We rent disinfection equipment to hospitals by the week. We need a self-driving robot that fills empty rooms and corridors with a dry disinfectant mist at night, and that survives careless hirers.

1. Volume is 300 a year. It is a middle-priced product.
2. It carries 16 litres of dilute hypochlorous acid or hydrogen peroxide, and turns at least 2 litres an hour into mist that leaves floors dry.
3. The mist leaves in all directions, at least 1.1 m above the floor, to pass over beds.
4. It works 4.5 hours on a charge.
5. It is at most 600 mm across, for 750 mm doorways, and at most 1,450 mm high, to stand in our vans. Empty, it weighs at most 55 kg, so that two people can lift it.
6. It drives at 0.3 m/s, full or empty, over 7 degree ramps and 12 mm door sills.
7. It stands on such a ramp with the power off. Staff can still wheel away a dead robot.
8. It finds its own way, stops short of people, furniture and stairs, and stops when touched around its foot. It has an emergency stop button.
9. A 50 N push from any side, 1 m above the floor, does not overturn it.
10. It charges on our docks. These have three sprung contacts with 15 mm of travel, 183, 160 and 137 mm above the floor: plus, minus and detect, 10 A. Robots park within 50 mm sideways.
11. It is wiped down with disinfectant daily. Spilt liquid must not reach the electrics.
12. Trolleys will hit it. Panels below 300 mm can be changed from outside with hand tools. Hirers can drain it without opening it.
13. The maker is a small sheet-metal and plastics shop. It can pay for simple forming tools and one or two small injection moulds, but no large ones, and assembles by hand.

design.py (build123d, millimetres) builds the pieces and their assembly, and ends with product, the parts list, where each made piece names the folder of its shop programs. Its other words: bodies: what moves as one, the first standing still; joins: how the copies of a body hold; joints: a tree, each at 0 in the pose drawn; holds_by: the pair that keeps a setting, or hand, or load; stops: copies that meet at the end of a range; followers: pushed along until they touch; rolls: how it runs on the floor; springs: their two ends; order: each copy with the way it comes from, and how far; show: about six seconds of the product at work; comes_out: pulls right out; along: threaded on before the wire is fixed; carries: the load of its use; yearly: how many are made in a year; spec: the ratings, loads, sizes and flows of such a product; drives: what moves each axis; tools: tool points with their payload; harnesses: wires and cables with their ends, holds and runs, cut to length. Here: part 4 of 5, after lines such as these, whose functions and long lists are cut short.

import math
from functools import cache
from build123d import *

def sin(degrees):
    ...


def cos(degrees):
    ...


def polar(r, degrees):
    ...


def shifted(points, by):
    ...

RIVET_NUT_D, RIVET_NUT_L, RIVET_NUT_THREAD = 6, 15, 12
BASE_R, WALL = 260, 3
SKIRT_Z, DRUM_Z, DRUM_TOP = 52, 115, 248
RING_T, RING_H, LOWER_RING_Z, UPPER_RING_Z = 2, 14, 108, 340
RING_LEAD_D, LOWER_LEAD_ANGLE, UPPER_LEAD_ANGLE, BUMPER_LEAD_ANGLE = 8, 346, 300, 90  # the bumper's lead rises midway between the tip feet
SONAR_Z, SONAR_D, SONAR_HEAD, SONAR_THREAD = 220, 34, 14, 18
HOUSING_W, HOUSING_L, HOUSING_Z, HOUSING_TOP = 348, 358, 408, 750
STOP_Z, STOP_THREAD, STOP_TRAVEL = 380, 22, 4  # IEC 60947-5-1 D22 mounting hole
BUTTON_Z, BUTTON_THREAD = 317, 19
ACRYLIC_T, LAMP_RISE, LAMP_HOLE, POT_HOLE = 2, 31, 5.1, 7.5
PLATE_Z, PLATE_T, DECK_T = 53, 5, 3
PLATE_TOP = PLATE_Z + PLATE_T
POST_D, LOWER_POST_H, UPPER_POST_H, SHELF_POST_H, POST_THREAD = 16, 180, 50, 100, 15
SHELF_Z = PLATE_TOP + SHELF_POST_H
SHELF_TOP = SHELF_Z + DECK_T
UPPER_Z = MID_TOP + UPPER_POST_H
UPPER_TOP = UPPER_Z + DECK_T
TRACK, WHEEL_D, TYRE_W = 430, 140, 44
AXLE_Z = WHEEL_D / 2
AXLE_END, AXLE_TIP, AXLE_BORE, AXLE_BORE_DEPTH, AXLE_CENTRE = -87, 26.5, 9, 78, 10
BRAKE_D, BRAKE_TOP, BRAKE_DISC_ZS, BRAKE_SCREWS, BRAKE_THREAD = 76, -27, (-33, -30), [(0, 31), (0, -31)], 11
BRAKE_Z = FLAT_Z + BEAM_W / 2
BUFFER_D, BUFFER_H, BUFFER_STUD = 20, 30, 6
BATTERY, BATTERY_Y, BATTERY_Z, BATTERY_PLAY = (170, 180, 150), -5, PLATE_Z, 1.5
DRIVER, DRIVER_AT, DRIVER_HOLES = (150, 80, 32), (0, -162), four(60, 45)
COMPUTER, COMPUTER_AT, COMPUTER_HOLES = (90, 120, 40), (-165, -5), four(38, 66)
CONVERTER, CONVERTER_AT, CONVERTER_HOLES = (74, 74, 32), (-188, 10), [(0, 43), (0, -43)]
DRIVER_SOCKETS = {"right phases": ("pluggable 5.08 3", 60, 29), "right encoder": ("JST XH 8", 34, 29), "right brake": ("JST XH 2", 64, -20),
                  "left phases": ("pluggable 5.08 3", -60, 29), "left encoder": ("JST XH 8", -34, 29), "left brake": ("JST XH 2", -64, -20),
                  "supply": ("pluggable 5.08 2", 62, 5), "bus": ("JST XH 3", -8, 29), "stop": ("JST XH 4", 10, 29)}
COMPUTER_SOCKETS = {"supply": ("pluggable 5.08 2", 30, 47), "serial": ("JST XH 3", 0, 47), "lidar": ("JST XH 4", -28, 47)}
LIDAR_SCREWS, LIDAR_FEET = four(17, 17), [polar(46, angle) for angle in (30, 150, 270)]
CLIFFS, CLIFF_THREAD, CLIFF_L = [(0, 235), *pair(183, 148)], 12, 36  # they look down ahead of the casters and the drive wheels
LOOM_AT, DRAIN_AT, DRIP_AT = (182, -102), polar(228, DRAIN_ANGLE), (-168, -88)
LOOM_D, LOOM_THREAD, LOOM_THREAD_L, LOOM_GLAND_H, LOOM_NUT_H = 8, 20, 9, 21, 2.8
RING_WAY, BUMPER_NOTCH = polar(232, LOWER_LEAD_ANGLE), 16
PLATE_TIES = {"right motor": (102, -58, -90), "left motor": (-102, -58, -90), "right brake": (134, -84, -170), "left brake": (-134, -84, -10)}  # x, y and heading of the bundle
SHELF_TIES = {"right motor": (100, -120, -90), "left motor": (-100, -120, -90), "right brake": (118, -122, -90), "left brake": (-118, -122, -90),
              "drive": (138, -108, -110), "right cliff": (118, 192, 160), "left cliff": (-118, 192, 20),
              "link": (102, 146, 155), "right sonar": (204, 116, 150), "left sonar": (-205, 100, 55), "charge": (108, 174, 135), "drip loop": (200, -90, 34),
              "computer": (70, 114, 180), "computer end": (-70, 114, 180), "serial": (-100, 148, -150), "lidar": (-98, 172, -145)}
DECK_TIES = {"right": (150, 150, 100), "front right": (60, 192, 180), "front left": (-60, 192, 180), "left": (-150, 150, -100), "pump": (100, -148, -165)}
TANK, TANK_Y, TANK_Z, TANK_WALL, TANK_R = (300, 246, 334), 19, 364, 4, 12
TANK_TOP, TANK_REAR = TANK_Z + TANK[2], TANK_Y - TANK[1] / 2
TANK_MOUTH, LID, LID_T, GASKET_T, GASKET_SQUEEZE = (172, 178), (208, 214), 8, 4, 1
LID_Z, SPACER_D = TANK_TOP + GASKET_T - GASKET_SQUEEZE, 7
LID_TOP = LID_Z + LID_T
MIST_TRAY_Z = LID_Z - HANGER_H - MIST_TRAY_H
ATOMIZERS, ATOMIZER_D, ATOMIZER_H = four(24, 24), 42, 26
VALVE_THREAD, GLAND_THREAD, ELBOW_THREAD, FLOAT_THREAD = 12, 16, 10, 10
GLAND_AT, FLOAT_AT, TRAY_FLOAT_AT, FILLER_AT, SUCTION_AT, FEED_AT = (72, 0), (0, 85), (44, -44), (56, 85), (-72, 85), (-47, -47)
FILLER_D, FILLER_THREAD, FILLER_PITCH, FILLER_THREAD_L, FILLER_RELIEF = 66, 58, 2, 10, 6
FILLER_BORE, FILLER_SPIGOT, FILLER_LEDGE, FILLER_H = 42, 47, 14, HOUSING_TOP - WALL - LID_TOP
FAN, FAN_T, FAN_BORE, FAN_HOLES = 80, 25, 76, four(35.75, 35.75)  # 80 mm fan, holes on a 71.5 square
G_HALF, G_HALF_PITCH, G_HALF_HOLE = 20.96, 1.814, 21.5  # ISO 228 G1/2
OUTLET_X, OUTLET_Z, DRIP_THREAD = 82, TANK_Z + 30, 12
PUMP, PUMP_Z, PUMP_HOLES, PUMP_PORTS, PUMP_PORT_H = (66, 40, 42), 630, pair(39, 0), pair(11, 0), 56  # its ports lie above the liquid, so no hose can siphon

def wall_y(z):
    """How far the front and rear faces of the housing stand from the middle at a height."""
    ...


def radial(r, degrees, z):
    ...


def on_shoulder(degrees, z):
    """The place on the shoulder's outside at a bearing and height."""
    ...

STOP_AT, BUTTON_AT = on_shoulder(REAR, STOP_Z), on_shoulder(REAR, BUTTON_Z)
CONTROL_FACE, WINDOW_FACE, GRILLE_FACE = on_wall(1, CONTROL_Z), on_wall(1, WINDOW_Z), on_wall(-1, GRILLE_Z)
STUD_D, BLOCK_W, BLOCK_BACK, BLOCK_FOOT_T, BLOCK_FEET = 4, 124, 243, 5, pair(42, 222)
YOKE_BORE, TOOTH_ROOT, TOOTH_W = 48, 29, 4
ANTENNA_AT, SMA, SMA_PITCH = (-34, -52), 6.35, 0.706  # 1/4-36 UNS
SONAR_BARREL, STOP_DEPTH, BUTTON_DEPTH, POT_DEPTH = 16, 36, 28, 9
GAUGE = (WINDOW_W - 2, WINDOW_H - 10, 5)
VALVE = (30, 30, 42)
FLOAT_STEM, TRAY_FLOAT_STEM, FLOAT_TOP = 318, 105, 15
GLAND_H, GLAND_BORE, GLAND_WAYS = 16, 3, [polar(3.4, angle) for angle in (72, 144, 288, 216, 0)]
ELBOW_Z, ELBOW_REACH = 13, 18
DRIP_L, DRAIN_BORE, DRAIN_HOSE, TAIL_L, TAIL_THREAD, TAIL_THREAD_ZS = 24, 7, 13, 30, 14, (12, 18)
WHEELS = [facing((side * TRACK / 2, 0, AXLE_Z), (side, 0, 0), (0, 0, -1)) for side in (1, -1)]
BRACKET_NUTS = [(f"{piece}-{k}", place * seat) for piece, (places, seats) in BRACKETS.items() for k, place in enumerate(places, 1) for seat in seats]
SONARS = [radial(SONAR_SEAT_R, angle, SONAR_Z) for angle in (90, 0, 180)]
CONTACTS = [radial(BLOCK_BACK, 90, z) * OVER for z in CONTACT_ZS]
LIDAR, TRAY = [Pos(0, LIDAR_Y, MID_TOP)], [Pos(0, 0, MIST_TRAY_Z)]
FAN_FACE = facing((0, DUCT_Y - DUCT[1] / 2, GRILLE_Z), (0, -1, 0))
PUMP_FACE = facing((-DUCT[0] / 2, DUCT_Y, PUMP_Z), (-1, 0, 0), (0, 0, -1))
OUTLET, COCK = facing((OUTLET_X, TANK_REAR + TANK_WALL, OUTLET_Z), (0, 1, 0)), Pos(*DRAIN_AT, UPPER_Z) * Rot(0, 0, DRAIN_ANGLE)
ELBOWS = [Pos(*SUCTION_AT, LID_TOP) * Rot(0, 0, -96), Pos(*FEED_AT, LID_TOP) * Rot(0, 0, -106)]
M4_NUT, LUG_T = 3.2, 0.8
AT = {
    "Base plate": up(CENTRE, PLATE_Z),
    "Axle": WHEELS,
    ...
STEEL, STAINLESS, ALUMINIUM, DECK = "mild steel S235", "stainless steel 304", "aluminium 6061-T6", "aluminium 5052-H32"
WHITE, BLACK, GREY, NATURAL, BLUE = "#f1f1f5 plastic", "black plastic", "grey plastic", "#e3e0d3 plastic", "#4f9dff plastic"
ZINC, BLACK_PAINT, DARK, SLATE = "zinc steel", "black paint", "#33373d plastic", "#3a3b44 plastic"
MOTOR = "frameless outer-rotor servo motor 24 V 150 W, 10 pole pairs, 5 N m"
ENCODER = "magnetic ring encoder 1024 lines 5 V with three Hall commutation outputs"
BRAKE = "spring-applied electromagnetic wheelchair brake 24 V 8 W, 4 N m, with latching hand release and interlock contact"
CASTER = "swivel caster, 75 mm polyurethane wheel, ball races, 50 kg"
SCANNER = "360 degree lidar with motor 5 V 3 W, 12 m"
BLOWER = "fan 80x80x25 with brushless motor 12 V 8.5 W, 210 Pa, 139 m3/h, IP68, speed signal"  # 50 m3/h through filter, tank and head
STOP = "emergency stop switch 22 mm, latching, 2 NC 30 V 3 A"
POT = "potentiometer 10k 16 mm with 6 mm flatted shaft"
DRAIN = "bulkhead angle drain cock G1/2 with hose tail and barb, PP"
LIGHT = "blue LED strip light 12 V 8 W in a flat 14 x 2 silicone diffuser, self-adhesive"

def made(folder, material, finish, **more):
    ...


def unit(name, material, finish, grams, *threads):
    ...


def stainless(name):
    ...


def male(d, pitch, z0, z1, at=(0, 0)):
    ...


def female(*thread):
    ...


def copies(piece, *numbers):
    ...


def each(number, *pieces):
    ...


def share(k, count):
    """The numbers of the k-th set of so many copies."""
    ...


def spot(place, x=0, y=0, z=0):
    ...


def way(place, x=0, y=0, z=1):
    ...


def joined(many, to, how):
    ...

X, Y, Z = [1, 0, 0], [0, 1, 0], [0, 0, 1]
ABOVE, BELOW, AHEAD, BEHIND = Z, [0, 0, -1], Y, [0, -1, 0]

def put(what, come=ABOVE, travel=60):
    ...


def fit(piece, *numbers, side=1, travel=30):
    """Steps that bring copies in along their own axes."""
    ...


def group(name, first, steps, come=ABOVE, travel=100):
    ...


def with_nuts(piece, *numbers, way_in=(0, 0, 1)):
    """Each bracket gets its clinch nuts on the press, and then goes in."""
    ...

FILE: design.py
def wheel_steps(k, side):
    """The drum goes on last, on three guide rods through the cover's screw holes, which keep its magnets off the teeth."""
    out, inward = way(WHEELS[k - 1]), way(WHEELS[k - 1], z=-1)
    inner, outer = (each(n, "Bearing inner ring", "Bearing outer ring") for n in (2 * k - 1, 2 * k))
    return group(side + " drive", f"Axle-{k}", [
        *put(f"Key-{k}", BELOW), *put(each(k, "Stator", "Winding"), inward, 120), *put(each(k, "Encoder board", "Lead boot"), inward, 100),
        *group(side + " cover", f"Side cover-{k}", [*put(inner, out), *put(f"Shaft seal-{k}", inward), *put(f"Encoder ring-{k}", out)], inward),
        *put(f"Bearing shim-{k}", out),
        *group(side + " drum", f"Wheel drum-{k}", [*put(outer, inward), *put(f"Magnet ring-{k}", inward), *put(f"Tyre-{k}", out)], out),
        *fit("Hub screw", *share(k, 6))], out, 150)


def rocker_steps(k, side):
    return group(side + " rocker", f"Axle block-{k}", [
        *fit("Bush", *share(k, 2)), *put(f"Arm yoke-{k}", BELOW), *fit("Pivot pin", k, travel=90), *put(copies("E-clip", *share(k, 2)), AHEAD),
        *put(each(k, "Brake body", "Brake disc", "Brake release"), way(WHEELS[k - 1])), *fit("Brake screw", *share(k, 2), travel=60),
        *put(f"Caster arm-{k}"), *fit("Arm screw", *share(k, 2)), *wheel_steps(k, side), *put(f"Axle cap-{k}", BELOW), *fit("Clamp screw", *share(k, 4), travel=70),
        *caster_steps(k), *fit("Buffer", *share(k, 2))], travel=160)


def caster_steps(k):
    return [*put(each(k, "Caster plate", "Caster fork", "Caster wheel"), BELOW), *fit("Caster screw", *share(k, 4))]


def wheel_copies(k):
    return (each(k, "Wheel drum", "Magnet ring", "Side cover", "Shaft seal", "Encoder ring", "Tyre", "Brake disc")
            + copies("Bearing outer ring", *share(k, 2)) + copies("Hub screw", *share(k, 6)))


def rocker_copies(k):
    several = {"Bush": 2, "Bearing inner ring": 2, "Brake screw": 2, "Arm screw": 2, "Buffer": 2, "Clamp screw": 4, "Caster screw": 4}
    return (each(k, "Axle block", "Caster arm", "Axle cap", "Axle", "Key", "Stator", "Winding", "Encoder board", "Lead boot", "Bearing shim", "Brake body", "Caster plate")
            + [copy for piece, count in several.items() for copy in copies(piece, *share(k, count))])


def wheel_joins(k):
    return [[*each(k, "Stator", "Axle"), "press"], [*each(k, "Key", "Axle"), "press"], [*each(k, "Encoder board", "Stator"), "glue"],
            [*each(k, "Magnet ring", "Wheel drum"), "glue"], [*each(k, "Tyre", "Wheel drum"), "glue"],
            [*each(k, "Encoder ring", "Side cover"), "glue"], [*each(k, "Shaft seal", "Side cover"), "press"], [*each(k, "Lead boot", "Axle"), "press"],
            [f"Bearing outer ring-{2 * k - 1}", f"Side cover-{k}", "press"], [f"Bearing outer ring-{2 * k}", f"Wheel drum-{k}", "press"],
            *joined(copies("Bush", *share(k, 2)), f"Axle block-{k}", "press"), *joined(copies("E-clip", *share(k, 2)), f"Pivot pin-{k}", "snap")]


def hinge(name, on, at, axis, **more):
    return {"name": name, "type": "hinge", "on": on, "moves": name, "at": at, "axis": axis, **more}


JOINS = [
    *wheel_joins(1), *wheel_joins(2),
    *[[nut, owner, "press"] for nut, (owner, _) in zip(copies("Bracket nut"), BRACKET_NUTS)],
    *joined(copies("Caster nut"), "Caster bridge-1", "press"), *joined(copies("Yoke dowel"), "Base plate-1", "press"),
    *joined(copies("Board standoff")[:10] + copies("Shelf nut"), "Shelf-1", "press"),
    *joined(copies("Cover standoff") + copies("Lidar nut"), "Middle deck-1", "press"),
    *joined(copies("Board standoff")[10:] + copies("Deck nut") + copies("Unit nut", 1, 2), "Upper deck-1", "press"),
    *joined(copies("Unit nut", 3, 4), "Cradle-1", "press"),
    *[[*each(k, "Contact stud", "Contact strip"), "press"] for k in (1, 2, 3)],
    *joined(each(1, "Lower light ring", "Bumper"), "Skirt-1", "glue"), ["Upper light ring-1", "Shoulder-1", "glue"],
    *joined(copies("Rivet nut")[:12], "Tank-1", "crimp"), *joined(copies("Rivet nut")[12:], "Air duct-1", "crimp"),
    *joined(copies("Air seal"), "Tank-1", "press"),  # the stub spreads the grommet in its hole
    ["Dip tube-1", "Elbow-1", "press"],  # gripped by the elbow's barb
    *joined(each(1, "Filler neck", "Pipe socket", "Baffle"), "Tank lid-1", "weld"), ["Splash guard-1", "Baffle-1", "weld"],  # hot-gas welds, PP to PP
    *joined(copies("Pan chock") + copies("Pan boss"), "Drip pan-1", "weld"),
    *joined(each(1, "Duct foot", "Duct cap") + copies("Air stub"), "Air duct-1", "glue"),  # solvent cement
    ["Drum rim-1", "Front drum-1", "glue"], ["Drum rim-2", "Rear drum-1", "glue"], ["Lidar collar-1", "Base cover-1", "glue"],
    *joined(each(1, "Top frame", "Window", "Control panel", "Filter holder"), "Housing-1", "glue"), *joined(copies("Holder insert"), "Filter holder-1", "press"),
    ["Lamp-1", "Control panel-1", "glue"], ["Level gauge-1", "Window-1", "glue"],
    *joined(copies("Frame magnet"), "Top frame-1", "glue"),
    *joined(copies("Panel magnet"), "Top panel-1", "glue"), ["Collar-1", "Top panel-1", "rests"],
    *[[*each(k, "Panel magnet", "Frame magnet"), "magnet"] for k in (1, 2, 3, 4)],
    *joined(each(1, "Pipe socket", "Mist pipe"), "Socket O-ring-1", "press"),  # a push-fit joint, held by the ring's friction
    *[[pad, strap, "glue"] for pad, strap in zip(copies("Strap pad"), ["Battery strap-1", *copies("Tank strap") * 3])],  # self-adhesive
    *joined(copies("Nozzle") + each(1, "Mist pipe", "Head top"), "Head base-1", "glue"), *joined(copies("Nozzle"), "Head top-1", "glue")]

# The screws of the wheels, casters and frame go in with thread locker.
ORDER = [
    {"put": ["Base plate-1"]},
    *fit("Yoke dowel"), *rocker_steps(1, "right"), *rocker_steps(2, "left"), *fit("Yoke screw"),
    *group("bridge", "Caster bridge-1", [*fit("Caster nut"), *caster_steps(3), *caster_steps(4)]), *fit("Mount screw"),
    *put(copies("Cliff sensor"), BELOW), *fit("Cliff nut", travel=40), *fit("Drip fitting", 1), *fit("Drip nut", 1), *fit("Tip foot"),
    *put("Battery hatch-1", BELOW), *fit("Hatch screw"), *put("Battery-1", travel=200),
    *group("battery strap", "Battery strap-1", put("Strap pad-1", BELOW, 170), travel=170), *fit("Strap screw"),
    *fit("Lower post"), *fit("Post screw", 1, 2, 3, 4), *fit("Shelf post"), *fit("Shelf screw", 1, 2, 3, 4),
    *with_nuts("Cover bracket", 1, 2), *fit("Foot screw", 1, 2),
    *group("electronics", "Shelf-1", [
        *fit("Board standoff", *range(1, 11), side=-1), *fit("Shelf nut"), *fit("Hose grommet", 1, 2, 3, 4),
        *with_nuts("Skirt hanger"), *fit("Bracket screw", *range(20, 24)),
        *fit("Spring guide"), *fit("Rocker spring", side=-1), *fit("Spring shoe", side=-1), *fit("Spring screw", travel=50),
        *put(each(1, "Power board", "Control board")), *fit("Board screw", *range(1, 11)),
        *put(each(1, "Motor driver", "Computer")), *fit("Unit screw", *range(1, 9)), *fit("Antenna"),
        *with_nuts("Sonar bracket"), *fit("Bracket screw", 8, 9, 10, 11), *fit("Sonar", 2, 3), *fit("Sonar nut", 2, 3, travel=16),
        *group("contacts", "Contact block-1", [
            *[step for k in (1, 2, 3) for step in group(f"strip {k}", f"Contact strip-{k}", put(f"Contact stud-{k}", AHEAD), AHEAD)],
            *fit("Contact nut", 1, 2, 3), *fit("Contact nut", 4, 5, 6), *fit("Sonar", 1), *fit("Sonar nut", 1)]),
        *fit("Block screw")], travel=130),
    *fit("Shelf screw", 5, 6, 7, 8),
    *with_nuts("Cover stay", way_in=X), *fit("Foot screw", 3, 4, 5, 6),
    *put("Skirt-1", BELOW, 130), *fit("Shell screw", *range(1, 7)), {"put": ["Lower light ring-1"], "in_place": "wound"}, {"put": ["Bumper-1"], "in_place": "wound"},
    *group("middle deck", "Middle deck-1", [
        *fit("Cover standoff", side=-1), *fit("Lidar nut"), *fit("Loom grommet", 1), *fit("Hose grommet", 5),
        *with_nuts("Cover bracket", 3, 4), *with_nuts("Short bracket"), *fit("Bracket screw", 5, 6, 7), *fit("Upper post"), *fit("Post screw", 9, 10, 11, 12),
        *group("lidar", "Lidar plate-1", [*put(each(1, "Lidar base", "Lidar head")), *fit("Lidar screw", 1, 2, 3, 4)]), *fit("Lidar screw", 5, 6, 7)]),
    *fit("Post screw", 5, 6, 7, 8), *fit("Bracket screw", 1, 2, 3, 4),
    *group("base cover", "Base cover-1", [*fit("Lidar collar"), *fit("Post seal"), *fit("Hose seal"), *fit("Loom gland"), *fit("Gland nut")]), *fit("Cover screw"),
    *group("upper deck", "Upper deck-1", [
        *fit("Board standoff", *range(11, 17), side=-1), *fit("Deck nut"), *fit("Unit nut", 1, 2), *fit("Loom grommet", 2), *fit("Hose grommet", 6),
        *put(each(1, "Drain cock", "Drain lever"), BELOW), *fit("Back nut", 1), *fit("Hose nut", 1),
        *put(each(1, "Mist board", "Converter")), *fit("Board screw", *range(11, 17)), *fit("Unit screw", 9, 10),
        *group("cradle", "Cradle-1", fit("Unit nut", 3, 4)), *fit("Deck screw", 1, 2, 3, 4),
        *with_nuts("Shoulder bracket"), *fit("Bracket screw", *range(12, 20))]),
    *fit("Post screw", 13, 14, 15, 16),
    group("pan", "Drip pan-1", [*fit("Pan chock"), *fit("Pan boss"), *fit("Drip fitting", 2), *fit("Drip nut", 2)])[0],
    {"put": ["@pan"], "path": [[0, -20, 0], [0, 0, 100]]},  # it slides ahead under the front brackets' tabs

    *group("tank", "Tank-1", [
        *fit("Rivet nut", *range(1, 13), side=-1), {"put": ["Tank outlet-1"], "path": [[0, 100, 0], [-OUTLET_X, 0, 0], [0, 0, TANK[2]]]},
        *fit("Back nut", 2), *fit("Hose nut", 2), *fit("Air seal"), *fit("Lid spacer"), *put("Lid gasket-1"),
        *group("lid", "Tank lid-1", [
            *put("Filler neck-1"), *group("guard", "Baffle-1", put("Splash guard-1", AHEAD), BELOW), *put("Pipe socket-1"), *put("Socket O-ring-1"),
            *fit("Elbow"), *fit("Gland"), *put("Dip tube-1", BELOW), *put(each(1, "Float switch", "Tray float"), BELOW), *fit("Fitting nut"),
            *fit("Hanger", side=-1), *fit("Lid washer"), *fit("Lid screw", 13, 14, 15, 16),
            *group("tray", "Mist tray-1", [*put("Tray valve-1", BELOW), *fit("Valve nut", travel=90), *fit("Atomizer", travel=90), *fit("Atomizer screw")], BELOW, 330),
            *fit("Hanger screw")], travel=350),
        *fit("Lid screw", *range(1, 13)), *put("Strainer-1", travel=160), *fit("Filler cap")]),
    *[step for k in (1, 2) for step in group(f"strap {k}", f"Tank strap-{k}", [
        *put(f"Strap pad-{k + 1}", BELOW, 420), *fit("Strap pad", k + 3, k + 5, side=-1), *fit("Housing post", k, k + 2), *fit("Stud screw", k, k + 2)], travel=460)],
    *fit("Deck screw", 5, 6, 7, 8),
    *group("duct", "Air duct-1", [*put("Duct foot-1", BELOW), *put("Duct cap-1"), *fit("Air stub"), *fit("Rivet nut", *range(13, 19), side=-1),
                                  *put(each(1, "Fan frame", "Fan rotor"), BEHIND), *fit("Fan screw", travel=50)], BEHIND, 160),
    *fit("Duct screw", travel=40), *put("Pump-1", BEHIND, 120), *fit("Pump screw"),
    *group("front drum", "Front drum-1", fit("Drum rim", 1), AHEAD, 280), *group("rear drum", "Rear drum-1", fit("Drum rim", 2), BEHIND, 280),
    *fit("Shell screw", *range(7, 18)),
    *group("shoulder", "Shoulder-1", [*put(each(1, "Stop switch", "Stop mushroom"), way(STOP_AT)), *fit("Stop nut", travel=40), *fit("Power button", travel=40), *fit("Button nut"),
                                      {"put": ["Upper light ring-1"], "in_place": "wound"}], travel=480),
    *fit("Shell screw", *range(18, 22)),
    *group("housing", "Housing-1", [
        *group("top frame", "Top frame-1", fit("Frame magnet", side=-1), BELOW, 350), *put("Window-1", BEHIND, 30), *put("Level gauge-1", BEHIND, 30),
        *group("filter holder", "Filter holder-1", fit("Holder insert"), way(GRILLE_FACE, z=-1), 30),
        *group("controls", "Control panel-1", [*put(each(1, "Potentiometer", "Pot shaft"), way(CONTROL_FACE, z=-1)), *fit("Pot nut"), *fit("Lamp", side=-1),
                                               *fit("Knob"), *fit("Knob screw")], way(CONTROL_FACE))], travel=350),
    *fit("Frame screw"), *fit("Air filter"), *fit("Grille"), *fit("Grille screw"),
    *group("top", "Top panel-1", fit("Panel magnet", side=-1)), *fit("Collar"),
    *group("head", "Head base-1", [*fit("Nozzle"), *put("Head top-1"), *put("Mist pipe-1", BELOW)])]  # the nozzles locate the head's top

# ======== Wiring
# Nets of the plugs, from pin 1 on
BATTERY_PINS, DRIVE_PINS, BUS_PINS, CHARGE_PINS = ["GND", "VBAT"], ["GND", "DRIVE"], ["CANH", "CANL", "GND"], ["CHARGE", "GND", "DOCK"]
COMPUTER_PINS, RING_PINS, SERIAL_PINS = ["+12V", "GND"], ["+12V_RING", "RING"], ["TXD", "RXD", "GND"]
RISER_PINS = ["MIST", "KEY", "STOP1", "+12V_RING", "CANH", "GND", "VLOGIC", "STOP2", "RING", "CANL"]
LINK_PINS = ["+5V", "DRIVE_ON", "MIST_ON", "DRIVE_SENSE", "RING_ON", "EDGE_OK", "CANH", "GND", "V_SENSE", "STOP_SENSE", "DOCK_SENSE", "MAIN_ON", None, "CANL"]
STOP_PINS = ["STOP1", "GND", "STOP2", "EDGE_OK"]
SONAR_PINS = [["+5V", f"TRIG{k}", f"ECHO{k}", "GND"] for k in (1, 2, 3)]
CLIFF_PINS, BUMPER_PINS = [["+5V", f"CLIFF{k}", "GND"] for k in (1, 2, 3)], ["BUMPER", "GND"]
SHOULDER_PINS = ["KEY", "VLOGIC", "GND", "VLOGIC", "STOP1", "VLOGIC", "STOP2", "+12V_RING", "RING", None]
CONVERTER_PINS = ["MIST", "+48V", "GND", "GND"]
TANK_PINS = {**{f"Atomizer {k}": ["+48V", f"HEAD{k}"] for k in (1, 2, 3, 4)}, "Valve": ["+12V_MIST", "VALVE"], "Float": ["LEVEL", "GND"], "Tray float": ["HEADS_OFF", "HEADS_RUN"],
             "Panel": ["+3V3", "KNOB", "GND", "LAMP", "GND", "+5V", "GAUGE", "GND"]}
TANK_LOOMS = {"Atomizer loom": list(TANK_PINS)[:4], "Lid loom": list(TANK_PINS)[4:7], "Panel loom": ["Panel"]}
HEAD_PINS, LID_PINS, PANEL_PINS = ([net for name in names for net in TANK_PINS[name]] for names in TANK_LOOMS.values())
PUMP_PINS, FAN_PINS = ["+12V_MIST", "PUMP"], ["FAN", "+12V_MIST", "TACHO"]
PAIRS = dict(zip(TANK_PINS, [(80, -140), (62, -140), (80, -118), (62, -118), (98, -118), (98, -140), (44, -154), (130, -132)]))
TANK_SIDE, PAIR_Z = TANK[0] / 2, 676
COLOURS = ["brown", "orange", "yellow", "green", "blue", "violet", "grey", "white", "pink"]


def header(board, ref):
    return {"board": board + " board-1", "ref": ref}


def end(copy, by, at, out, **more):
    return {"on": copy, "by": by, "at": list(at), "out": list(out), **more}


def socket(piece, name, **more):
    size, sockets = {"Motor driver": (DRIVER, DRIVER_SOCKETS), "Computer": (COMPUTER, COMPUTER_SOCKETS)}[piece]
    plug, x, y = sockets[name]
    return end(piece + "-1", plug, spot(AT[piece][0], x, y, size[2]), ABOVE, row=X, **more)


def tie(piece, name, lift=3, aside=0, **more):
    ties, top = {"Base plate": (PLATE_TIES, PLATE_TOP), "Shelf": (SHELF_TIES, SHELF_TOP), "Upper deck": (DECK_TIES, UPPER_TOP)}[piece]
    x, y, heading = ties[name]
    return {"tie": piece + "-1", "at": [*shifted([polar(aside, heading + 90)], (x, y))[0], top + lift], "along": [*polar(1, heading), 0], **more}


def taped(copy, at, along):
    return {"by": "tape", "on": copy, "at": list(at), "along": list(along)}


def breakout(at, along):
    return {"at": list(at), "along": list(along)}


def wires(nets, a, b, size, amps, pins=None):
    """Joins the given pins of end a, or all of them, to the pins of end b from 1 on."""
    colour = lambda net, pin: "black" if net == "GND" else "red" if net[0] == "+" or net in ("VBAT", "DRIVE", "MIST", "CHARGE") else COLOURS[(pin - 1) % len(COLOURS)]
    return [[nets[pin - 1], f"{a}.{pin}", f"{b}.{k}", f"{size} {colour(nets[pin - 1], pin)}", amps]
            for k, pin in enumerate(pins or range(1, len(nets) + 1), 1) if nets[pin - 1]]


def heavier(bundle, nets, size, amps):
    return [[net, a, b, f"{size} {kind.split()[-1]}", amps] if net in nets else [net, a, b, kind, load] for net, a, b, kind, load in bundle]


def lead(name, after, a, b, via, bundle, holds={}, cover="twisted"):
    """A harness with two ends."""
    return {"name": name, "after": after, "ends": {"a": a, "b": b}, "holds": holds, "runs": [{"via": ["a", *via, "b"], "cover": cover}], "wires": bundle}


def hose(name, after, a, b, via, kind, d, holds={}):
    return {"name": name, "after": after, "ends": {"a": a, "b": b}, "holds": holds, "runs": [["a", *via, "b"]], "cables": [{"kind": kind, "d": d, "from": "a", "to": "b"}]}


def motor_harnesses(k, side, sign):
    """The housings go on after the leads have been threaded through axle, bearing and brake. A bow to the plate follows the rocker."""
    hub, later, landed = WHEELS[k - 1], {"after": "@electronics"}, {"after": "Yoke screw-1"}
    sets = [("phases", f"Stator-{k}", (YOKE_BORE / 2, 0, -3), -1.7, 2.1, (103, 78, 150, 110), wires(["U", "V", "W"], "a", "b", "AWG18 PTFE", 6.5)),
            ("encoder", f"Encoder board-{k}", (17.5, 0, -9.5), 2.1, 1.7, (88, 82, 150, 136), wires(["+5V", "GND", "A", "B", "Z", "HU", "HV", "HW"], "a", "b", "AWG28 PTFE", 0.05))]
    motor = [lead(f"{side.title()} {name}", f"Encoder board-{k}", end(copy, "lead", spot(hub, *root), ABOVE, row=Y),
                  socket("Motor driver", f"{side} {name}", fitted_in_place=True, **later),
                  [lengths[0], spot(hub, 5, 0, root[2] - 3), spot(hub, lane, 0, -28), "boot", lengths[1], [sign * (106 - lane), -12, 70], "plate", lengths[2],
                   [sign * (102 - lane), -86, 100], [sign * (102 - lane), -90, 156], "shelf", lengths[3], [sign * 96, -146, 188], [DRIVER_SOCKETS[f"{side} {name}"][1] + sign * 14, -138, 220]], bundle,
                  {"boot": {"by": f"Lead boot-{k}", "at": spot(hub, lane, 0, AXLE_END + 1), "along": way(hub, z=-1)},
                   "plate": tie("Base plate", side + " motor", lift, -sign * lane, **landed), "shelf": tie("Shelf", side + " motor", lift, -sign * lane, **later)}, "sleeve")
             for name, copy, root, lane, lift, lengths, bundle in sets]
    back, rise = polar(1, 150)
    return [*motor, lead(f"{side.title()} brake", "Yoke screw-1", end(f"Brake body-{k}", "lead", (sign * (TRACK / 2 + BRAKE_Z + 5), BRAKE_D / 2 * back, AXLE_Z + BRAKE_D / 2 * rise), (0, back, rise)),
                         socket("Motor driver", f"{side} brake", **later), [90, [sign * 170, -62, 88], "plate", 148, [sign * 109, -88, 100], [sign * 108, -90, 156], "shelf", 110, [sign * 88, -172, 205]],
                         wires(["+24V", "BRAKE"], "a", "b", "AWG24 PTFE", 0.35),
                         {"plate": tie("Base plate", side + " brake", 1.2), "shelf": tie("Shelf", side + " brake", 1.2, **later)})]


def inline(name, out, mate, **more):
    """One half of a plug pair behind the tank. They part under the top panel, so that lid or housing lifts off with its own leads."""
    return {"by": "JST SM 8" if name == "Panel" else "Superseal 2", "at": [*PAIRS[name], PAIR_Z], "out": out, "row": X, "mates": mate, "keyed": "numbered sleeves", **more}


def tank_loom(k, ref, size, amps, r, lengths, branches):
    """From the mist board up to the plug pairs. A drip loop on the tank's side hangs over the pan. r: half its thickness."""
    (loom, names), x, step = list(TANK_LOOMS.items())[k], TANK_SIDE + r, 10 * k
    nets, plugs = [net for name in names for net in TANK_PINS[name]], {f"p{n}": name for n, name in enumerate(names, 1)}
    holds = {"crest": taped("Tank-1", (x, 20, 408 + step), BEHIND), "loop": taped("Tank-1", (x, -35, 392 + step), BEHIND),
             "side": taped("Tank-1", (x, -86 + step, 460), ABOVE), "rear": taped("Tank-1", (72 + 1.4 * step, TANK_REAR - r, 555), ABOVE)}
    trunk = ["a", lengths[0], [201 + step / 2, 60 + step / 2, 372], [178, 54 + step, 396], "crest", lengths[1], "loop", lengths[2], "side", lengths[3], [144, -118, 500 + step], "rear"]
    return {"name": loom, "after": "Pump screw-1", "holds": holds,
            "ends": {"a": header("Mist", ref), **{plug: inline(name, BELOW, name + ".a") for plug, name in plugs.items()}},
            "runs": [{"via": trunk, "cover": "sleeve"}, *[["rear", length, plug] for plug, length in zip(plugs, branches)]],
            "wires": [wire for n, (plug, name) in enumerate(plugs.items(), 1) for wire in wires(nets, "a", plug, size, amps, share(n, len(TANK_PINS[name])))]}


def tank_lead(k, device, amps, via, holds={}):
    """A unit's own two-core cable. Its sealed plug goes on after threading."""
    name, nets = list(TANK_PINS.items())[k]
    mate = next(f"{loom}.p{names.index(name) + 1}" for loom, names in TANK_LOOMS.items() if name in names)
    if "gland" in via:
        holds = {"gland": {"by": "Gland-1", "at": [*shifted(GLAND_WAYS, GLAND_AT)[k], LID_TOP + 4], "along": BELOW}}
    return {"name": name, "after": "Hanger screw-1", "holds": holds, "runs": [["a", *via, "b"]],
            "ends": {"a": inline(name, ABOVE, mate, fitted_in_place=True, after="Pump screw-1"), "b": device},
            "cables": [{"kind": "2x0.34 PTFE cable", "d": GLAND_BORE, "from": "a", "to": "b",
                        "cores": [[net, str(pin), str(pin), colour, amps] for pin, net, colour in zip((1, 2), nets, ("brown", "blue"))]}]}


def cliff_harness(k, name, via, holds={}):
    at = end(f"Cliff sensor-{k}", "lead", (*CLIFFS[k - 1], PLATE_Z + CLIFF_L), ABOVE)
    return lead(name, "Shelf screw-5", {**header("Control", f"J{k + 5}"), "keyed": "numbered sleeves"}, at, via, wires(CLIFF_PINS[k - 1], "a", "b", "AWG26", 0.03), holds)


def sonar_harness(k, name, via, holds={}):
    at = end(f"Sonar-{k}", "lead", spot(SONARS[k - 1], z=-SONAR_BARREL), way(SONARS[k - 1], z=-1))
    return lead(name, "Block screw-1", header("Control", f"J{k + 2}"), at, via, wires(SONAR_PINS[k - 1], "a", "b", "AWG26", 0.03), holds)


# Supply rails
#   VBAT     25.6 V, 25 A   battery, behind its protection board and main fuse; charged through the contacts, F3 (15 A) and relay K3, which the dock closes
#   DRIVE    25.6 V, 15 A   F1, relays K1 and K4 in series, 10 ohm precharge across K4: servo driver, which feeds both hub motors, lifts their brakes and reads their encoders and Hall sensors
#   MIST     25.6 V, 10 A   F2, relay K2: mist board, converter to 48 V 3 A (four atomizers) and to 12 V 2 A (fan, pump, valve)
#   VLOGIC   25.6 V, 3 A    F4, power button: 12 V 2 A (computer, lidar), 12 V 2 A (light rings), 5 V 1 A (controllers, sonars, cliff sensors, gauge)
# One contact of the stop button feeds K1, the other K4 and K2, and each a safe-torque-off input of the driver. Either alone stops the motors and closes the brakes.
# A brake that is freed by hand opens its coil's circuit, and the driver then refuses to run.
# Both floats, knob and fan speed go to the mist board; sonars, cliff sensors and bumper to the control board; the battery reports over CAN.
RING_LEADS = [radial(BASE_R, LOWER_LEAD_ANGLE, LOWER_RING_Z), radial(BASE_R, UPPER_LEAD_ANGLE, UPPER_RING_Z)]
BUMPER_LEAD = polar(BASE_R - WALL - 1.2, BUMPER_LEAD_ANGLE)
HARNESSES = [
    *motor_harnesses(1, "right", 1), *motor_harnesses(2, "left", -1),
    lead("Battery", "Shelf screw-5", header("Power", "J1"), end("Battery-1", "lead", (BATTERY[0] / 2 - 20, 18, BATTERY_Z + BATTERY[2]), ABOVE, row=Y),
         [115, [105, 26, 228]], wires(BATTERY_PINS, "a", "b", "AWG14 silicone", 20), cover="sleeve"),
    lead("Battery bus", "Shelf screw-5", header("Power", "J9"), end("Battery-1", "lead", (BATTERY[0] / 2 - 20, -6, BATTERY_Z + BATTERY[2]), ABOVE, row=Y),
         [105, [100, -6, 224]], wires(BUS_PINS, "a", "b", "AWG24", 0.05)),
    lead("Drive supply", "Block screw-1", header("Power", "J2"), socket("Motor driver", "supply"),
         [94, [139, -76, 208], "t", 142, [95, -160, 218]], wires(DRIVE_PINS, "a", "b", "AWG16 silicone", 12), {"t": tie("Shelf", "drive")}),
    lead("Drive bus", "Block screw-1", header("Power", "J8"), socket("Motor driver", "bus"),
         [210, [108, -52, 212], [24, -94, 220]], wires(BUS_PINS, "a", "b", "AWG24", 0.05)),
    lead("Drive stop", "Block screw-1", header("Power", "J10"), socket("Motor driver", "stop"),
         [180, [112, -70, 210], [40, -102, 216]], wires(STOP_PINS, "a", "b", "AWG22", 0.02)),
    lead("Link", "Block screw-1", header("Power", "J5"), header("Control", "J1"),
         [120, [154, 114, 206], "t", 95, [62, 158, 204]], wires(LINK_PINS, "a", "b", "AWG26", 0.3), {"t": tie("Shelf", "link")}, "braid"),
    lead("Computer supply", "Block screw-1", header("Power", "J6"), socket("Computer", "supply"),
         [150, [180, 110, 196], [125, 110, 172], "t", 142, "u", 155, [-115, 104, 185], [-134, 70, 226]], wires(COMPUTER_PINS, "a", "b", "AWG20", 1.8),
         {"t": tie("Shelf", "computer", 2), "u": tie("Shelf", "computer end", 2)}),
    lead("Serial", "Block screw-1", header("Control", "J2"), socket("Computer", "serial"),
         [80, [-58, 155, 190], "t", 155, [-155, 75, 214]], wires(SERIAL_PINS, "a", "b", "AWG26", 0.01), {"t": tie("Shelf", "serial", 1.5)}),
    lead("Lidar", "Block screw-1", socket("Computer", "lidar"), end("Lidar base-1", "JST XH 4", spot(LIDAR[0], z=DECK_T), BELOW, row=X),
         [190, [-182, 70, 216], [-130, 128, 180], "t", 182, [-60, 200, 196], [-15, 195, 204]], wires(["+5V", "GND", "SCAN", "SPEED"], "a", "b", "AWG26", 0.6), {"t": tie("Shelf", "lidar", 1.5)}),
    sonar_harness(1, "Front sonar", [76, [14, 200, 212]]),
    sonar_harness(2, "Right sonar", [205, [70, 182, 196], [160, 158, 178], [176, 130, 168], "t", 160, [224, 85, 185], [210, 40, 214]], {"t": tie("Shelf", "right sonar", 1.5)}),
    sonar_harness(3, "Left sonar", [215, [-70, 186, 192], [-160, 160, 172], "t", 135, [-218, 40, 208]], {"t": tie("Shelf", "left sonar", 1.5)}),
    cliff_harness(1, "Front cliff", [75, [-17, 216, 184], "t", 65], {"t": taped("Contact block-1", (-8, BLOCK_BACK - 1.2, 148), BELOW)}),
    cliff_harness(2, "Right cliff", [145, [30, 208, 196], "t", 162, [165, 168, 176], [*CLIFFS[1], SHELF_Z]], {"t": tie("Shelf", "right cliff", 1.2)}),
    cliff_harness(3, "Left cliff", [115, [-55, 206, 194], "t", 162, [-165, 168, 176], [*CLIFFS[2], SHELF_Z]], {"t": tie("Shelf", "left cliff", 1.2)}),
    lead("Bumper", "Bumper-1", header("Control", "J9"), end("Bumper-1", "lead", (*BUMPER_LEAD, SKIRT_Z), ABOVE, row=X),
         [140, [-12, 220, 180], [-20, 226, 135], "t", 46], wires(BUMPER_PINS, "a", "b", "AWG26", 0.01), {"t": taped("Skirt-1", (*BUMPER_LEAD, 96), BELOW)}),
    {"name": "Charge", "after": "Block screw-1",
     "ends": {"a": header("Power", "J4"), **{f"strip{k}": end(f"Contact stud-{k}", "ring M4", spot(place, z=M4_NUT), (cos(rise), 0, sin(rise)), row=BEHIND)
                                             for k, (place, rise) in enumerate(zip(CONTACTS, (0, 30, 0)), 1)}},
     "holds": {"t": tie("Shelf", "charge", 4), "y": breakout((62, 204, 180), (-1, 0, 0))},
     "runs": [{"via": ["a", 140, [138, 116, 222], [128, 148, 188], "t", 61, "y"], "cover": "braid"}, ["y", 90, [22, 218, 163], "strip1"], ["y", 69, "strip2"], ["y", 65, "strip3"]],
     "wires": [wire for pin, k, size, amps in ((1, 3, "AWG14 silicone", 10), (2, 2, "AWG14 silicone", 10), (3, 1, "AWG22", 0.02)) for wire in wires(CHARGE_PINS, "a", f"strip{k}", size, amps, [pin])]},
    lead("Lower ring", "Lower light ring-1", {**header("Power", "J7"), "fitted_in_place": True}, end("Lower light ring-1", "lead", spot(RING_LEADS[0]), way(RING_LEADS[0], z=-1)),
         [140, [212, -42, 196], [*RING_WAY, SHELF_Z]], wires(RING_PINS, "a", "b", "AWG24", 0.7)),
    # Glue-lined shrink tube seals the riser in its gland; under the gland it hangs in a drip loop beside the power board.
    lead("Riser", "@upper deck", header("Power", "J3"), {**header("Mist", "J1"), "fitted_in_place": True},
         [150, [194, -52, 226], [218, -77, 192], "loop", 108, [*LOOM_AT, 192], "gland", 165, [*LOOM_AT, UPPER_TOP], [177, -66, 350]],
         heavier(heavier(wires(RISER_PINS, "a", "b", "AWG22", 0.7), ["KEY", "VLOGIC"], "AWG22", 2), ["MIST", "GND"], "AWG16", 6),
         {"loop": tie("Shelf", "drip loop", LOOM_D / 2), "gland": {"by": "Loom gland-1", "at": [*LOOM_AT, DRUM_TOP + 6], "along": ABOVE}}, "shrink"),
    lead("Converter", "Deck screw-1", header("Mist", "J3"), end("Converter-1", "lead", spot(AT["Converter"][0], 20, CONVERTER[1] / 2, 14), AHEAD, row=X),
         [120, [158, 90, 342], "right", 120, [125, 188, 299], "front right", 122, "front left", 120, [-125, 188, 299], "left", 110],
         heavier(wires(CONVERTER_PINS, "a", "b", "AWG18", 2.5), ["MIST", "GND"], "AWG16", 5.5),
         {name: tie("Upper deck", name, 4) for name in ("right", "front right", "front left", "left")}, "braid"),
    {"name": "Pump and fan", "after": "Pump screw-1",
     "ends": {"a": header("Mist", "J5"), "b": header("Mist", "J6"), "pump": end("Pump-1", "lead", spot(PUMP_FACE, PUMP[0] / 2, 0, 12), BELOW),
              "fan": end("Fan frame-1", "lead", spot(FAN_FACE, -24, -FAN / 2, 4), BELOW)},
     "holds": {"y": breakout((152, -92, 312), (-0.3, -1, -0.3)), "t": tie("Upper deck", "pump", 2.5), "u": taped("Air duct-1", spot(FAN_FACE, 0, -66, 2.5), (-1, 0, 0)),
               "v": taped("Air duct-1", spot(PUMP_FACE, 150, 0, 1.5), ABOVE)},
     "runs": [["a", 60, "y"], ["b", 65, "y"], {"via": ["y", 95, [138, -136, 300], "t", 185, [55, -176, 340], [40, -174, 385], "u"], "cover": "braid"},
              ["u", 130, [-54, -143, 420], "v", 122, "pump"], ["u", 41, "fan"]],
     "wires": wires(PUMP_PINS, "a", "pump", "AWG24", 0.5) + wires(FAN_PINS, "b", "fan", "AWG24", 0.7)},
    tank_loom(0, "J7", "AWG22", 0.65, 3.2, (145, 60, 100, 160), (115, 115, 110, 110)),
    tank_loom(1, "J8", "AWG22", 0.35, 2.8, (155, 60, 85, 155), (110, 115, 130)),
    *[tank_lead(k, end(f"Atomizer-{k + 1}", "lead", (x + 16.5, y, MIST_TRAY_Z + ATOMIZER_H), ABOVE), 0.65,
                [length, [71 + x / 3, -100, 724 + y / 6], [71 + x / 6, -25, 736 + y / 8], "gland", 140 if x > 0 else 165, [56, 0.4 * y, 660]])
      for k, ((x, y), length) in enumerate(zip(ATOMIZERS, (180, 180, 150, 150)))],
    tank_lead(4, end("Tray valve-1", "lead", spot(AT["Tray valve"][0], VALVE[0] / 2, 0, -28), X), 0.35, [160, [96, -100, 720], [88, -20, 736], "gland", 235, [*GLAND_AT, 630], [64, 0, 545]]),
    tank_lead(5, end("Float switch-1", "lead", (*FLOAT_AT, LID_Z + FLOAT_TOP), ABOVE), 0.01, [165, [102, -110, 724], "t", 145, [50, 36, 722], [16, 62, 734]],
              {"t": taped("Tank lid-1", (88, 0, LID_TOP + GLAND_BORE / 2), AHEAD)}),
    tank_lead(6, end("Tray float-1", "lead", (*TRAY_FLOAT_AT, LID_Z + FLOAT_TOP), ABOVE), 0.01, [145, [44, -125, 724], [44, -62, 738]]),
    {"name": "Buttons", "after": "Upper light ring-1",
     "ends": {"a": {**header("Mist", "J2"), "fitted_in_place": True},
              "stop": end("Stop switch-1", "solder", spot(STOP_AT, z=-STOP_DEPTH), way(STOP_AT, z=-1), row=X, pitch=4),
              "key": end("Power button-1", "solder", spot(BUTTON_AT, z=-BUTTON_DEPTH), way(BUTTON_AT, z=-1), row=X, pitch=4),
              "ring": end("Upper light ring-1", "lead", spot(RING_LEADS[1]), way(RING_LEADS[1], z=-1))},
     "holds": {name: taped("Shoulder-1", spot(on_shoulder(angle, 322), z=-WALL - 3), way(on_shoulder(angle, 322), 1, 0, 0)) for name, angle in (("t", 312), ("u", 288))},
     "runs": [{"via": ["a", 195, [212, -70, 350], [205, -120, 330], "t", 110, "u"], "cover": "braid"}, ["t", 65, "ring"], ["u", 110, [25, -208, 318], "key"], ["u", 130, [25, -190, 335], "stop"]],
     "wires": wires(SHOULDER_PINS, "a", "key", "AWG22", 2, [1, 2, 3]) + wires(SHOULDER_PINS, "a", "stop", "AWG22", 0.05, [4, 5, 6, 7]) + wires(SHOULDER_PINS, "a", "ring", "AWG24", 0.7, [8, 9])},
    tank_loom(2, "J4", "AWG26", 0.1, 2, (185, 60, 65, 155), [125]),
    {"name": "Panel", "after": "@controls",
     "ends": {"a": inline("Panel", ABOVE, "Panel loom.p1", after="Frame screw-1"),
              "pot": end("Potentiometer-1", "solder", spot(CONTROL_FACE, 0, -12, -4), way(CONTROL_FACE, z=-1), row=X, pitch=5),
              "lamp": end("Lamp-1", "solder", spot(CONTROL_FACE, 0, LAMP_RISE, -8), way(CONTROL_FACE, z=-1), row=X, pitch=2.5),
              "gauge": end("Level gauge-1", "lead", spot(AT["Level gauge"][0], 0, -GAUGE[1] / 2, -GAUGE[2] / 2), BELOW)},
     "holds": {**{hold: taped("Housing-1", (wall_y(712) + (HOUSING_W - HOUSING_L) / 2 - WALL - 2, y, 712), AHEAD) for hold, y in (("rear", -70), ("front", 110))},
               **{hold: taped("Housing-1", (x, wall_y(z) - WALL - 2, z), BELOW) for hold, x, z in (("t", 80, 660), ("u", 35, 575))}},
     "runs": [{"via": ["a", 94, "rear", 182, "front", 142, [140, 160, 706], "t", 103, "u"], "cover": "sleeve"},
              ["u", 130, [22, 156, 490], "pot"], ["u", 85, [18, 155, 525], "lamp"], ["u", 70, [16, 166, 552], "gauge"]],
     "wires": [wire for name, pins in (("pot", [1, 2, 3]), ("lamp", [4, 5]), ("gauge", [6, 7, 8])) for wire in wires(PANEL_PINS, "a", name, "AWG26", 0.1, pins)]},
    *[hose(name, "Pump screw-1", end(f"Elbow-{k}", "fitting", spot(ELBOWS[k - 1], ELBOW_REACH, 0, ELBOW_Z), way(ELBOWS[k - 1], 1, 0, 0)),
           end("Pump-1", "fitting", spot(PUMP_FACE, *PUMP_PORTS[k - 1], PUMP_PORT_H), way(PUMP_FACE)), via, "white PE hose", 6)
      for k, name, via in ((1, "Suction hose", [350, [-92, -90, 722], [-135, -136, 695], [-150, -132, 650]]), (2, "Feed hose", [180, [-80, -120, 714], [-128, -127, 672]]))],
    hose("Drain hose", "@tank", end("Tank outlet-1", "fitting", spot(OUTLET, z=-TAIL_L), BEHIND), end("Drain cock-1", "fitting", spot(COCK, z=TAIL_L), ABOVE),
         [122], "black PVC hose", DRAIN_HOSE),
    hose("Drip hose", "@pan", end("Drip fitting-2", "fitting", (*DRIP_AT, TANK_Z - DRIP_L), BELOW), end("Drip fitting-1", "fitting", (*DRIP_AT, PLATE_Z + DRIP_L), ABOVE),
         [93, [*DRIP_AT, UPPER_Z], "seal", 170, [*DRIP_AT, SHELF_Z]], "black PVC hose", DRAIN_HOSE, {"seal": {"by": "Hose seal-1", "at": [*DRIP_AT, DRUM_TOP - 1], "along": BELOW}})]

SIDES = [(1, "right"), (2, "left")]
CORNERS = [(1, "right front", "right suspension"), (2, "left front", "left suspension"), (3, "right rear", "frame"), (4, "left rear", "frame")]

product = {
    "name": "Hospital dry-mist disinfection robot",
    "yearly": 300,
    "pieces": {
        "Base plate": made("base_plate", STEEL, BLACK_PAINT),
        "Axle": made("axle", "steel C45", "blackened steel"),
        "Key": unit("parallel key DIN 6885 A 5x5x10", "steel", "steel", 2),
        "Stator": unit(MOTOR, "steel", "steel", 560),
        "Winding": unit(MOTOR, "copper", "copper", 270),
        "Encoder board": unit(ENCODER, "FR4", "green plastic", 8),
        "Lead boot": unit("strain relief grommet for a 9 mm bore", "rubber EPDM", "black rubber", 0.7),
        "Wheel drum": made("wheel_drum", ALUMINIUM, "aluminium"),
        "Magnet ring": unit(MOTOR, "steel", "nickel", 330),
        "Bearing inner ring": {"bought": "BEARING 6002"},
        "Bearing outer ring": {"bought": "BEARING 6002"},
        "Bearing shim": unit("shim ring 15 x 20 x 1, from a set in steps of 0.05", "steel", "steel", 1),
        "Side cover": made("side_cover", ALUMINIUM, "aluminium"),
        "Shaft seal": unit("rotary shaft seal 15x24x5 NBR", "rubber NBR", "black rubber", 3),
        "Encoder ring": unit(ENCODER, "ferrite", "dark grey plastic", 9),
        "Hub screw": {"bought": "ISO4762 M3x12"},
        "Tyre": unit("solid rubber tyre 140 x 44, 5.5 inch", "rubber NR", "black rubber", 280),
        "Brake body": unit(BRAKE, "steel", "blackened steel", 460, *[female(4, 0.7, BRAKE_Z, BRAKE_Z + BRAKE_THREAD, at) for at in BRAKE_SCREWS]),
        "Brake disc": unit(BRAKE, "steel", "dark grey paint", 30),
        "Brake release": unit(BRAKE, "steel", "blackened steel", 60),
        "Axle block": made("axle_block", ALUMINIUM, "aluminium"),
        "Brake screw": {"bought": "ISO4762 M4x50"},
        "Bush": unit("flanged plain bush 10x12x11", "acetal (POM)", "dark grey plastic", 0.8),
        "Caster arm": made("caster_arm", STEEL, ZINC),
        "Arm screw": {"bought": "ISO4762 M6x20"},
        "Axle cap": made("axle_cap", ALUMINIUM, "aluminium"),
        "Clamp screw": {"bought": "ISO4762 M6x60"},  # tightened crosswise to 3 N m only, with thread locker: the axle is hollow, and the cap stays clear of the block
        "Buffer": unit("rubber buffer 20x30 with M6 stud", "rubber NR", "black rubber", 16, male(6, 1, 0, -BUFFER_STUD)),
        "Rocker spring": made("rocker_spring", "spring steel", "blackened steel"),
        "Spring shoe": made("spring_shoe", "acetal (POM)", BLACK),
        "Spring guide": made("spring_guide", "acetal (POM)", BLACK),
        "Spring screw": {"bought": "ISO4762 M6x40"},
        "Tip foot": unit("rubber buffer 20x30 with M6 stud", "rubber NR", "black rubber", 16, male(6, 1, 0, -BUFFER_STUD)),
        "Arm yoke": made("arm_yoke", ALUMINIUM, "aluminium"),
        "Pivot pin": made("pivot_pin", "stainless steel 303", "stainless steel"),
        "E-clip": {"bought": "DIN6799 8"},
        "Yoke dowel": {"bought": "ISO2338 5x12"},
        "Yoke screw": {"bought": "ISO7380 M5x16"},
        "Caster bridge": made("caster_bridge", STEEL, ZINC),
        "Caster nut": {"bought": "CLINCH M5"},
        "Caster plate": unit(CASTER, "steel", ZINC, 125),
        "Caster fork": unit(CASTER, "steel", ZINC, 145),
        "Caster wheel": unit(CASTER, "PA6", "dark grey plastic", 110),
        "Caster screw": {"bought": "ISO7380 M5x10"},
        "Mount screw": {"bought": "ISO7380 M5x10"},
        "Battery hatch": made("battery_hatch", STEEL, BLACK_PAINT),
        "Hatch screw": {"bought": "ISO7380 M5x8"},
        "Battery": unit("LiFePO4 battery pack 25.6 V 40 Ah with protection board (BMS), coulomb counter on CAN, thermistor and 25 A main fuse", "ABS", "#2456a8 plastic", 9000),
        "Strap pad": made("strap_pad", "foam", "black rubber"),  # closed-cell EPDM sponge
        "Battery strap": made("battery_strap", STEEL, ZINC),
        "Strap screw": {"bought": "ISO7380 M5x8"},
        "Cliff sensor": unit("infrared floor sensor 5 V 25 mA, 150 mm, M12x1", "ABS", BLACK, 8, male(CLIFF_THREAD, 1, 0, CLIFF_L)),
        "Cliff nut": unit("panel nut M12x1", "PA6", BLACK, 0.6, female(CLIFF_THREAD, 1, 0, 4)),
        "Drain cock": unit(DRAIN, "PP", BLACK, 18, male(G_HALF, G_HALF_PITCH, 0, TAIL_THREAD_ZS[0]), male(TAIL_THREAD, 1, *TAIL_THREAD_ZS)),
        "Drain lever": unit(DRAIN, "PP", BLACK, 6),
        "Back nut": unit("back nut G1/2, PP", "PP", BLACK, 2, female(G_HALF, G_HALF_PITCH, 0, 6)),
        "Hose nut": unit("hose clamp nut M14x1, PP", "PP", BLACK, 2, female(TAIL_THREAD, 1, 0, 7)),
        "Drip fitting": unit("skin fitting M12x1 with hose tail and bonded seal, PP", "PP", BLACK, 2, male(DRIP_THREAD, 1, 0, -12)),
        "Drip nut": unit("back nut M12x1, PP", "PP", WHITE, 0.5, female(DRIP_THREAD, 1, 0, 4)),
        "Fitting nut": unit("back nut M10x1, PP", "PP", WHITE, 0.5, female(FLOAT_THREAD, 1, 0, 5)),
        "Lower post": made("lower_post", ALUMINIUM, "aluminium"),
        "Upper post": made("upper_post", ALUMINIUM, "black anodised aluminium"),
        "Post screw": {"bought": "ISO7380 M6x16"},
        "Shelf post": unit("hexagon spacer M4 x 100, female both ends", "steel", ZINC, 40, female(4, 0.7, 0, 12), female(4, 0.7, SHELF_POST_H, SHELF_POST_H - 12)),
        "Shelf screw": {"bought": "ISO7380 M4x12"},
        "Cover stay": made("cover_stay", STEEL, ZINC),
        "Cover bracket": made("cover_bracket", STEEL, ZINC),
        "Short bracket": made("short_bracket", STEEL, ZINC),
        "Skirt hanger": made("skirt_hanger", STEEL, ZINC),
        "Shoulder bracket": made("shoulder_bracket", STEEL, ZINC),
        "Bracket nut": {"bought": "CLINCH M4"},
        "Foot screw": {"bought": "ISO7380 M4x10"},
        "Bracket screw": {"bought": "ISO7380 M4x8"},
        "Shelf": made("shelf", STEEL, ZINC),
        "Shelf nut": {"bought": "CLINCH M4"},
        "Board standoff": {"bought": "STANDOFF M3x10"},
        "Power board": made("power_board", "FR4", "green plastic"),
        "Control board": made("control_board", "FR4", "green plastic"),
        "Mist board": made("mist_board", "FR4", "green plastic"),
        "Board screw": {"bought": "ISO7380 M3x8"},
        "Motor driver": unit("dual hub servo driver 24 V, 2 x 15 A, CAN, two brake outputs, two-channel safe torque off, quick-stop input", "aluminium", BLACK_PAINT, 450),
        "Computer": unit("fanless navigation computer 12 V 18 W with storage and Wi-Fi", "aluminium", "aluminium", 700, male(SMA, SMA_PITCH, COMPUTER[2], COMPUTER[2] + 6, ANTENNA_AT)),

        "Antenna": unit("Wi-Fi stub antenna, RP-SMA", "ABS", BLACK, 5, female(SMA, SMA_PITCH, 0, 7)),
        "Unit screw": {"bought": "ISO7380 M4x8"},
        "Sonar bracket": made("sonar_bracket", STEEL, ZINC),
        "Sonar": unit("ultrasonic range sensor 5 V 30 mA in a rubber sleeve, M18x1", "ABS", BLACK, 25, male(SONAR_THREAD, 1, 0, -SONAR_BARREL)),
        "Sonar nut": unit("panel nut M18x1", "PA6", BLACK, 1, female(SONAR_THREAD, 1, 0, 4)),
        "Contact block": made("contact_block", "PA12", WHITE),
        "Block screw": {"bought": "ISO7380 M4x10"},
        "Contact strip": made("contact_strip", "brass C260", "nickel"),
        "Contact stud": {"bought": "STUD M4x25"},
        "Contact nut": {"bought": "ISO4032 M4"},
        "Middle deck": made("middle_deck", DECK, BLACK_PAINT),
        "Cover standoff": {"bought": "STANDOFF M4x8"},
        "Loom grommet": unit("open grommet 26 x 30 x 3", "rubber EPDM", "black rubber", 4),
        "Hose grommet": unit("open grommet 14 x 18 x 3", "rubber EPDM", "black rubber", 2),
        "Lidar nut": {"bought": "CLINCH M3"},
        "Lidar plate": made("lidar_plate", DECK, BLACK_PAINT),
        "Lidar base": unit(SCANNER, "ABS", BLACK, 110, *[female(3, 0.5, 0, 7, at) for at in LIDAR_SCREWS]),
        "Lidar head": unit(SCANNER, "ABS", BLACK, 80),
        "Lidar screw": {"bought": "ISO7380 M3x8"},
        "Base cover": made("base_cover", "ABS", SLATE),
        "Lidar collar": made("lidar_collar", "ABS", SLATE),
        "Post seal": unit("sealing grommet for a 16 mm rod in a 20 mm hole", "rubber EPDM", "black rubber", 1.5),
        "Hose seal": unit("sealing grommet for a 13 mm hose in an 18 mm hole", "rubber EPDM", "black rubber", 1.5),
        "Loom gland": unit("cable gland M20x1.5 for 6 to 12 mm, IP68, with sealing washer", "PA6", BLACK, 10, male(LOOM_THREAD, 1.5, 0, -LOOM_THREAD_L)),
        "Gland nut": unit("lock nut M20x1.5", "brass", "nickel", 4, female(LOOM_THREAD, 1.5, 0, LOOM_NUT_H)),
        "Cover screw": {"bought": "ISO7380 M4x8", "finish": "blackened steel"},
        "Skirt": made("skirt", "ABS", WHITE),
        "Front drum": made("front_drum", "ABS", WHITE),
        "Rear drum": made("rear_drum", "ABS", WHITE),
        "Drum rim": made("drum_rim", "ABS", WHITE),
        "Shell screw": {**stainless("ISO7380 M4x8"), "finish": "blackened steel"},
        "Bumper": unit("pressure-sensitive safety edge switch 16 x 13 with 8k2 end resistor, self-adhesive", "rubber EPDM", "black rubber", 210),
        "Lower light ring": unit(LIGHT, "silicone", BLUE, 130),
        "Upper light ring": unit(LIGHT + ", long lead", "silicone", BLUE, 130),
        "Upper deck": made("upper_deck", DECK, BLACK_PAINT),
        "Deck nut": {"bought": "CLINCH M5"},
        "Unit nut": {"bought": "CLINCH M4"},
        "Deck screw": stainless("ISO7380 M5x8"),
        "Converter": unit("potted DC/DC converter 24 V to 48 V 150 W", "aluminium", "aluminium", 320),
        "Pump": unit("diaphragm pump 12 V 6 W 0.5 L/min, PP and FKM, 6 mm push-in ports", "PP", "grey plastic", 180),
        "Pump screw": stainless("ISO7380 M4x12"),
        "Cradle": made("cradle", STEEL, BLACK_PAINT),
        "Drip pan": made("drip_pan", "PP", NATURAL),
        "Pan chock": made("pan_chock", "PP", NATURAL),
        "Pan boss": made("pan_boss", "PP", NATURAL),
        "Tank": made("tank", "HDPE", NATURAL),
        "Rivet nut": unit("closed-end sealed rivet nut M4, flush head, stainless 316", "stainless steel 316", "stainless steel", 2, female(4, 0.7, 0, RIVET_NUT_THREAD)),
        "Tank outlet": unit("tank fitting G1/2 with pick-up elbow, hose tail and bonded FKM seal, PP", "PP", BLACK, 9,
                            male(G_HALF, G_HALF_PITCH, 0, -TAIL_THREAD_ZS[0]), male(TAIL_THREAD, 1, *[-z for z in TAIL_THREAD_ZS])),
        "Air seal": unit("pipe-to-tank grommet for 40 mm pipe, FKM", "rubber FKM", "black rubber", 11),
        "Lid gasket": made("lid_gasket", "rubber FKM", "black rubber"),  # closed-cell FKM sponge
        "Lid spacer": unit("spacer sleeve 4.3 x 7 x 3, stainless 316", "stainless steel 316", "stainless steel", 0.6),
        "Tank lid": made("tank_lid", "PP", NATURAL),
        "Lid washer": unit("washer 4.3 x 9 x 1.5 with bonded FKM lip, stainless 316", "stainless steel 316", "stainless steel", 0.4),
        "Lid screw": stainless("ISO7380 M4x20"),
        "Pipe socket": made("pipe_socket", "PP", NATURAL),
        "Socket O-ring": {"bought": "ORING 74.5x3", "material": "rubber FKM"},
        "Filler neck": made("filler_neck", "PP", NATURAL, threads=[female(FILLER_THREAD, FILLER_PITCH, FILLER_H, FILLER_H - FILLER_THREAD_L)]),
        "Strainer": unit("filler strainer basket 41 x 120, PP", "PP", WHITE, 14),
        "Filler cap": unit("flush filler cap M58x2 with FKM seal, PP", "PP", DARK, 24, male(FILLER_THREAD, FILLER_PITCH, 0, -FILLER_THREAD_L - 2)),
        "Baffle": made("baffle", "PP", NATURAL),
        "Splash guard": made("splash_guard", "PP", NATURAL),
        "Hanger": made("hanger", "PVC", GREY),
        "Mist tray": made("mist_tray", "PP", NATURAL),
        "Hanger screw": stainless("ISO7380 M4x12"),
        "Atomizer": unit("immersed ultrasonic atomizer 1.7 MHz 48 V 30 W 0.65 L/h, glass-faced 20 mm disc", "titanium grade 2", "stainless steel", 130, female(4, 0.7, 0, 8)),
        "Atomizer screw": stainless("ISO7380 M4x8"),
        "Tray valve": unit("potted solenoid valve 12 V 4 W, open without power, IP68, PP and FKM", "PP", BLACK, 85, male(VALVE_THREAD, 1, 0, 7)),
        "Valve nut": unit("back nut M12x1, PP", "PP", WHITE, 0.5, female(VALVE_THREAD, 1, 0, 4)),
        "Float switch": unit("reed-chain float level sensor 3.3 V, 1 to 10 kOhm over 240 mm, 320 mm stem, bonded FKM seal, PP", "PP", WHITE, 34, male(FLOAT_THREAD, 1, 0, FLOAT_TOP)),
        "Tray float": unit("reed float switch 50 V 0.5 A, 105 mm stem, bonded FKM seal, PP", "PP", WHITE, 12, male(FLOAT_THREAD, 1, 0, FLOAT_TOP)),
        "Gland": unit("cable gland M16x1.5 with multi-hole FKM insert", "PP", GREY, 7, male(GLAND_THREAD, 1.5, 0, -LID_T)),
        "Elbow": unit("swivel push-in elbow M10x1 for 6 mm hose, PP", "PP", WHITE, 4, male(ELBOW_THREAD, 1, 0, -LID_T)),
        "Dip tube": made("dip_tube", "PP", NATURAL),
        "Tank strap": made("tank_strap", STAINLESS, "stainless steel"),
        "Housing post": made("housing_post", "PVC", GREY),
        "Stud screw": stainless("ISO7380 M4x12"),
        "Air duct": made("air_duct", "PVC", GREY),
        "Duct foot": made("duct_foot", "PVC", GREY),
        "Duct cap": made("duct_cap", "PVC", GREY),
        "Air stub": made("air_stub", "PVC", GREY),
        "Duct screw": stainless("ISO4762 M4x35"),
        "Fan frame": unit(BLOWER, "PBT-GF30", BLACK, 85),
        "Fan rotor": unit(BLOWER, "PBT-GF30", BLACK, 35),
        "Fan screw": stainless("ISO7380 M4x35"),
        "Shoulder": made("shoulder", "ABS", WHITE),
        "Stop switch": unit(STOP, "PA6", BLACK, 30, male(STOP_THREAD, 1, 0, -14)),
        "Stop mushroom": unit(STOP, "PA6", "#a81422 plastic", 10),
        "Stop nut": unit("panel nut M22x1", "PA6", BLACK, 1.5, female(STOP_THREAD, 1, 0, 5)),
        "Power button": unit("latching push switch 19 mm 36 V 5 A with green 24 V lamp", "PC", "#3fe0c0 plastic", 18, male(BUTTON_THREAD, 1, 0, -14)),
        "Button nut": unit("panel nut M19x1", "brass", "nickel", 3, female(BUTTON_THREAD, 1, 0, 3)),
        "Housing": made("housing", "ABS", WHITE),
        "Top frame": made("top_frame", "ABS", BLACK),
        "Frame screw": stainless("ISO10642 M4x16"),
        "Frame magnet": {"bought": "MAGNET 10x3"},
        "Window": made("window", "acrylic", "#1d2233 plastic"),
        "Level gauge": unit("LED bar display 5 V 0.5 W, ten segments, one-wire input, potted", "PC", BLACK, 10),
        "Filter holder": made("filter_holder", "ABS", BLACK),
        "Holder insert": {"bought": "INSERT M3x5"},
        "Air filter": made("air_filter", "foam", "#55555f plastic"),
        "Grille": made("grille", "ABS", WHITE),
        "Grille screw": stainless("ISO7380 M3x8"),
        "Control panel": made("control_panel", "acrylic", BLACK),
        "Potentiometer": unit(POT, "steel", ZINC, 7, male(7, 0.75, 0, 5)),
        "Pot shaft": unit(POT, "aluminium", "aluminium", 2),
        "Pot nut": unit("panel nut M7x0.75", "steel", ZINC, 0.7, female(7, 0.75, 0, 2)),
        "Lamp": {"bought": "LED 5"},
        "Knob": made("knob", "acetal (POM)", WHITE),
        "Knob screw": {"bought": "ISO4026 M3x8"},
        "Top panel": made("top_panel", "ABS", DARK),
        "Panel magnet": {"bought": "MAGNET 8x2"},
        "Collar": made("collar", "PVC", WHITE),
        "Mist pipe": made("mist_pipe", "PVC", WHITE),
        "Head base": made("head_base", "PVC", WHITE),
        "Head top": made("head_top", "PVC", WHITE),
        "Nozzle": made("nozzle", "PVC", WHITE),
    },
    "bodies": {"frame": ["Base plate-1"],
               **{f"{side} suspension": rocker_copies(k) for k, side in SIDES}, **{f"{side} wheel": wheel_copies(k) for k, side in SIDES},
               **{f"{side} shoe": each(k, "Spring shoe", "Spring screw") for k, side in SIDES}, **{f"{side} release": [f"Brake release-{k}"] for k, side in SIDES},
               **{f"{corner} swivel": [f"Caster fork-{k}"] for k, corner, _ in CORNERS}, **{f"{corner} caster": [f"Caster wheel-{k}"] for k, corner, _ in CORNERS},
               "lidar": ["Lidar head-1"], "fan": ["Fan rotor-1"], "knob": each(1, "Pot shaft", "Knob", "Knob screw"), "stop": ["Stop mushroom-1"],
               "drain": ["Drain lever-1"], "filler": ["Filler cap-1"]},
    "joins": JOINS,
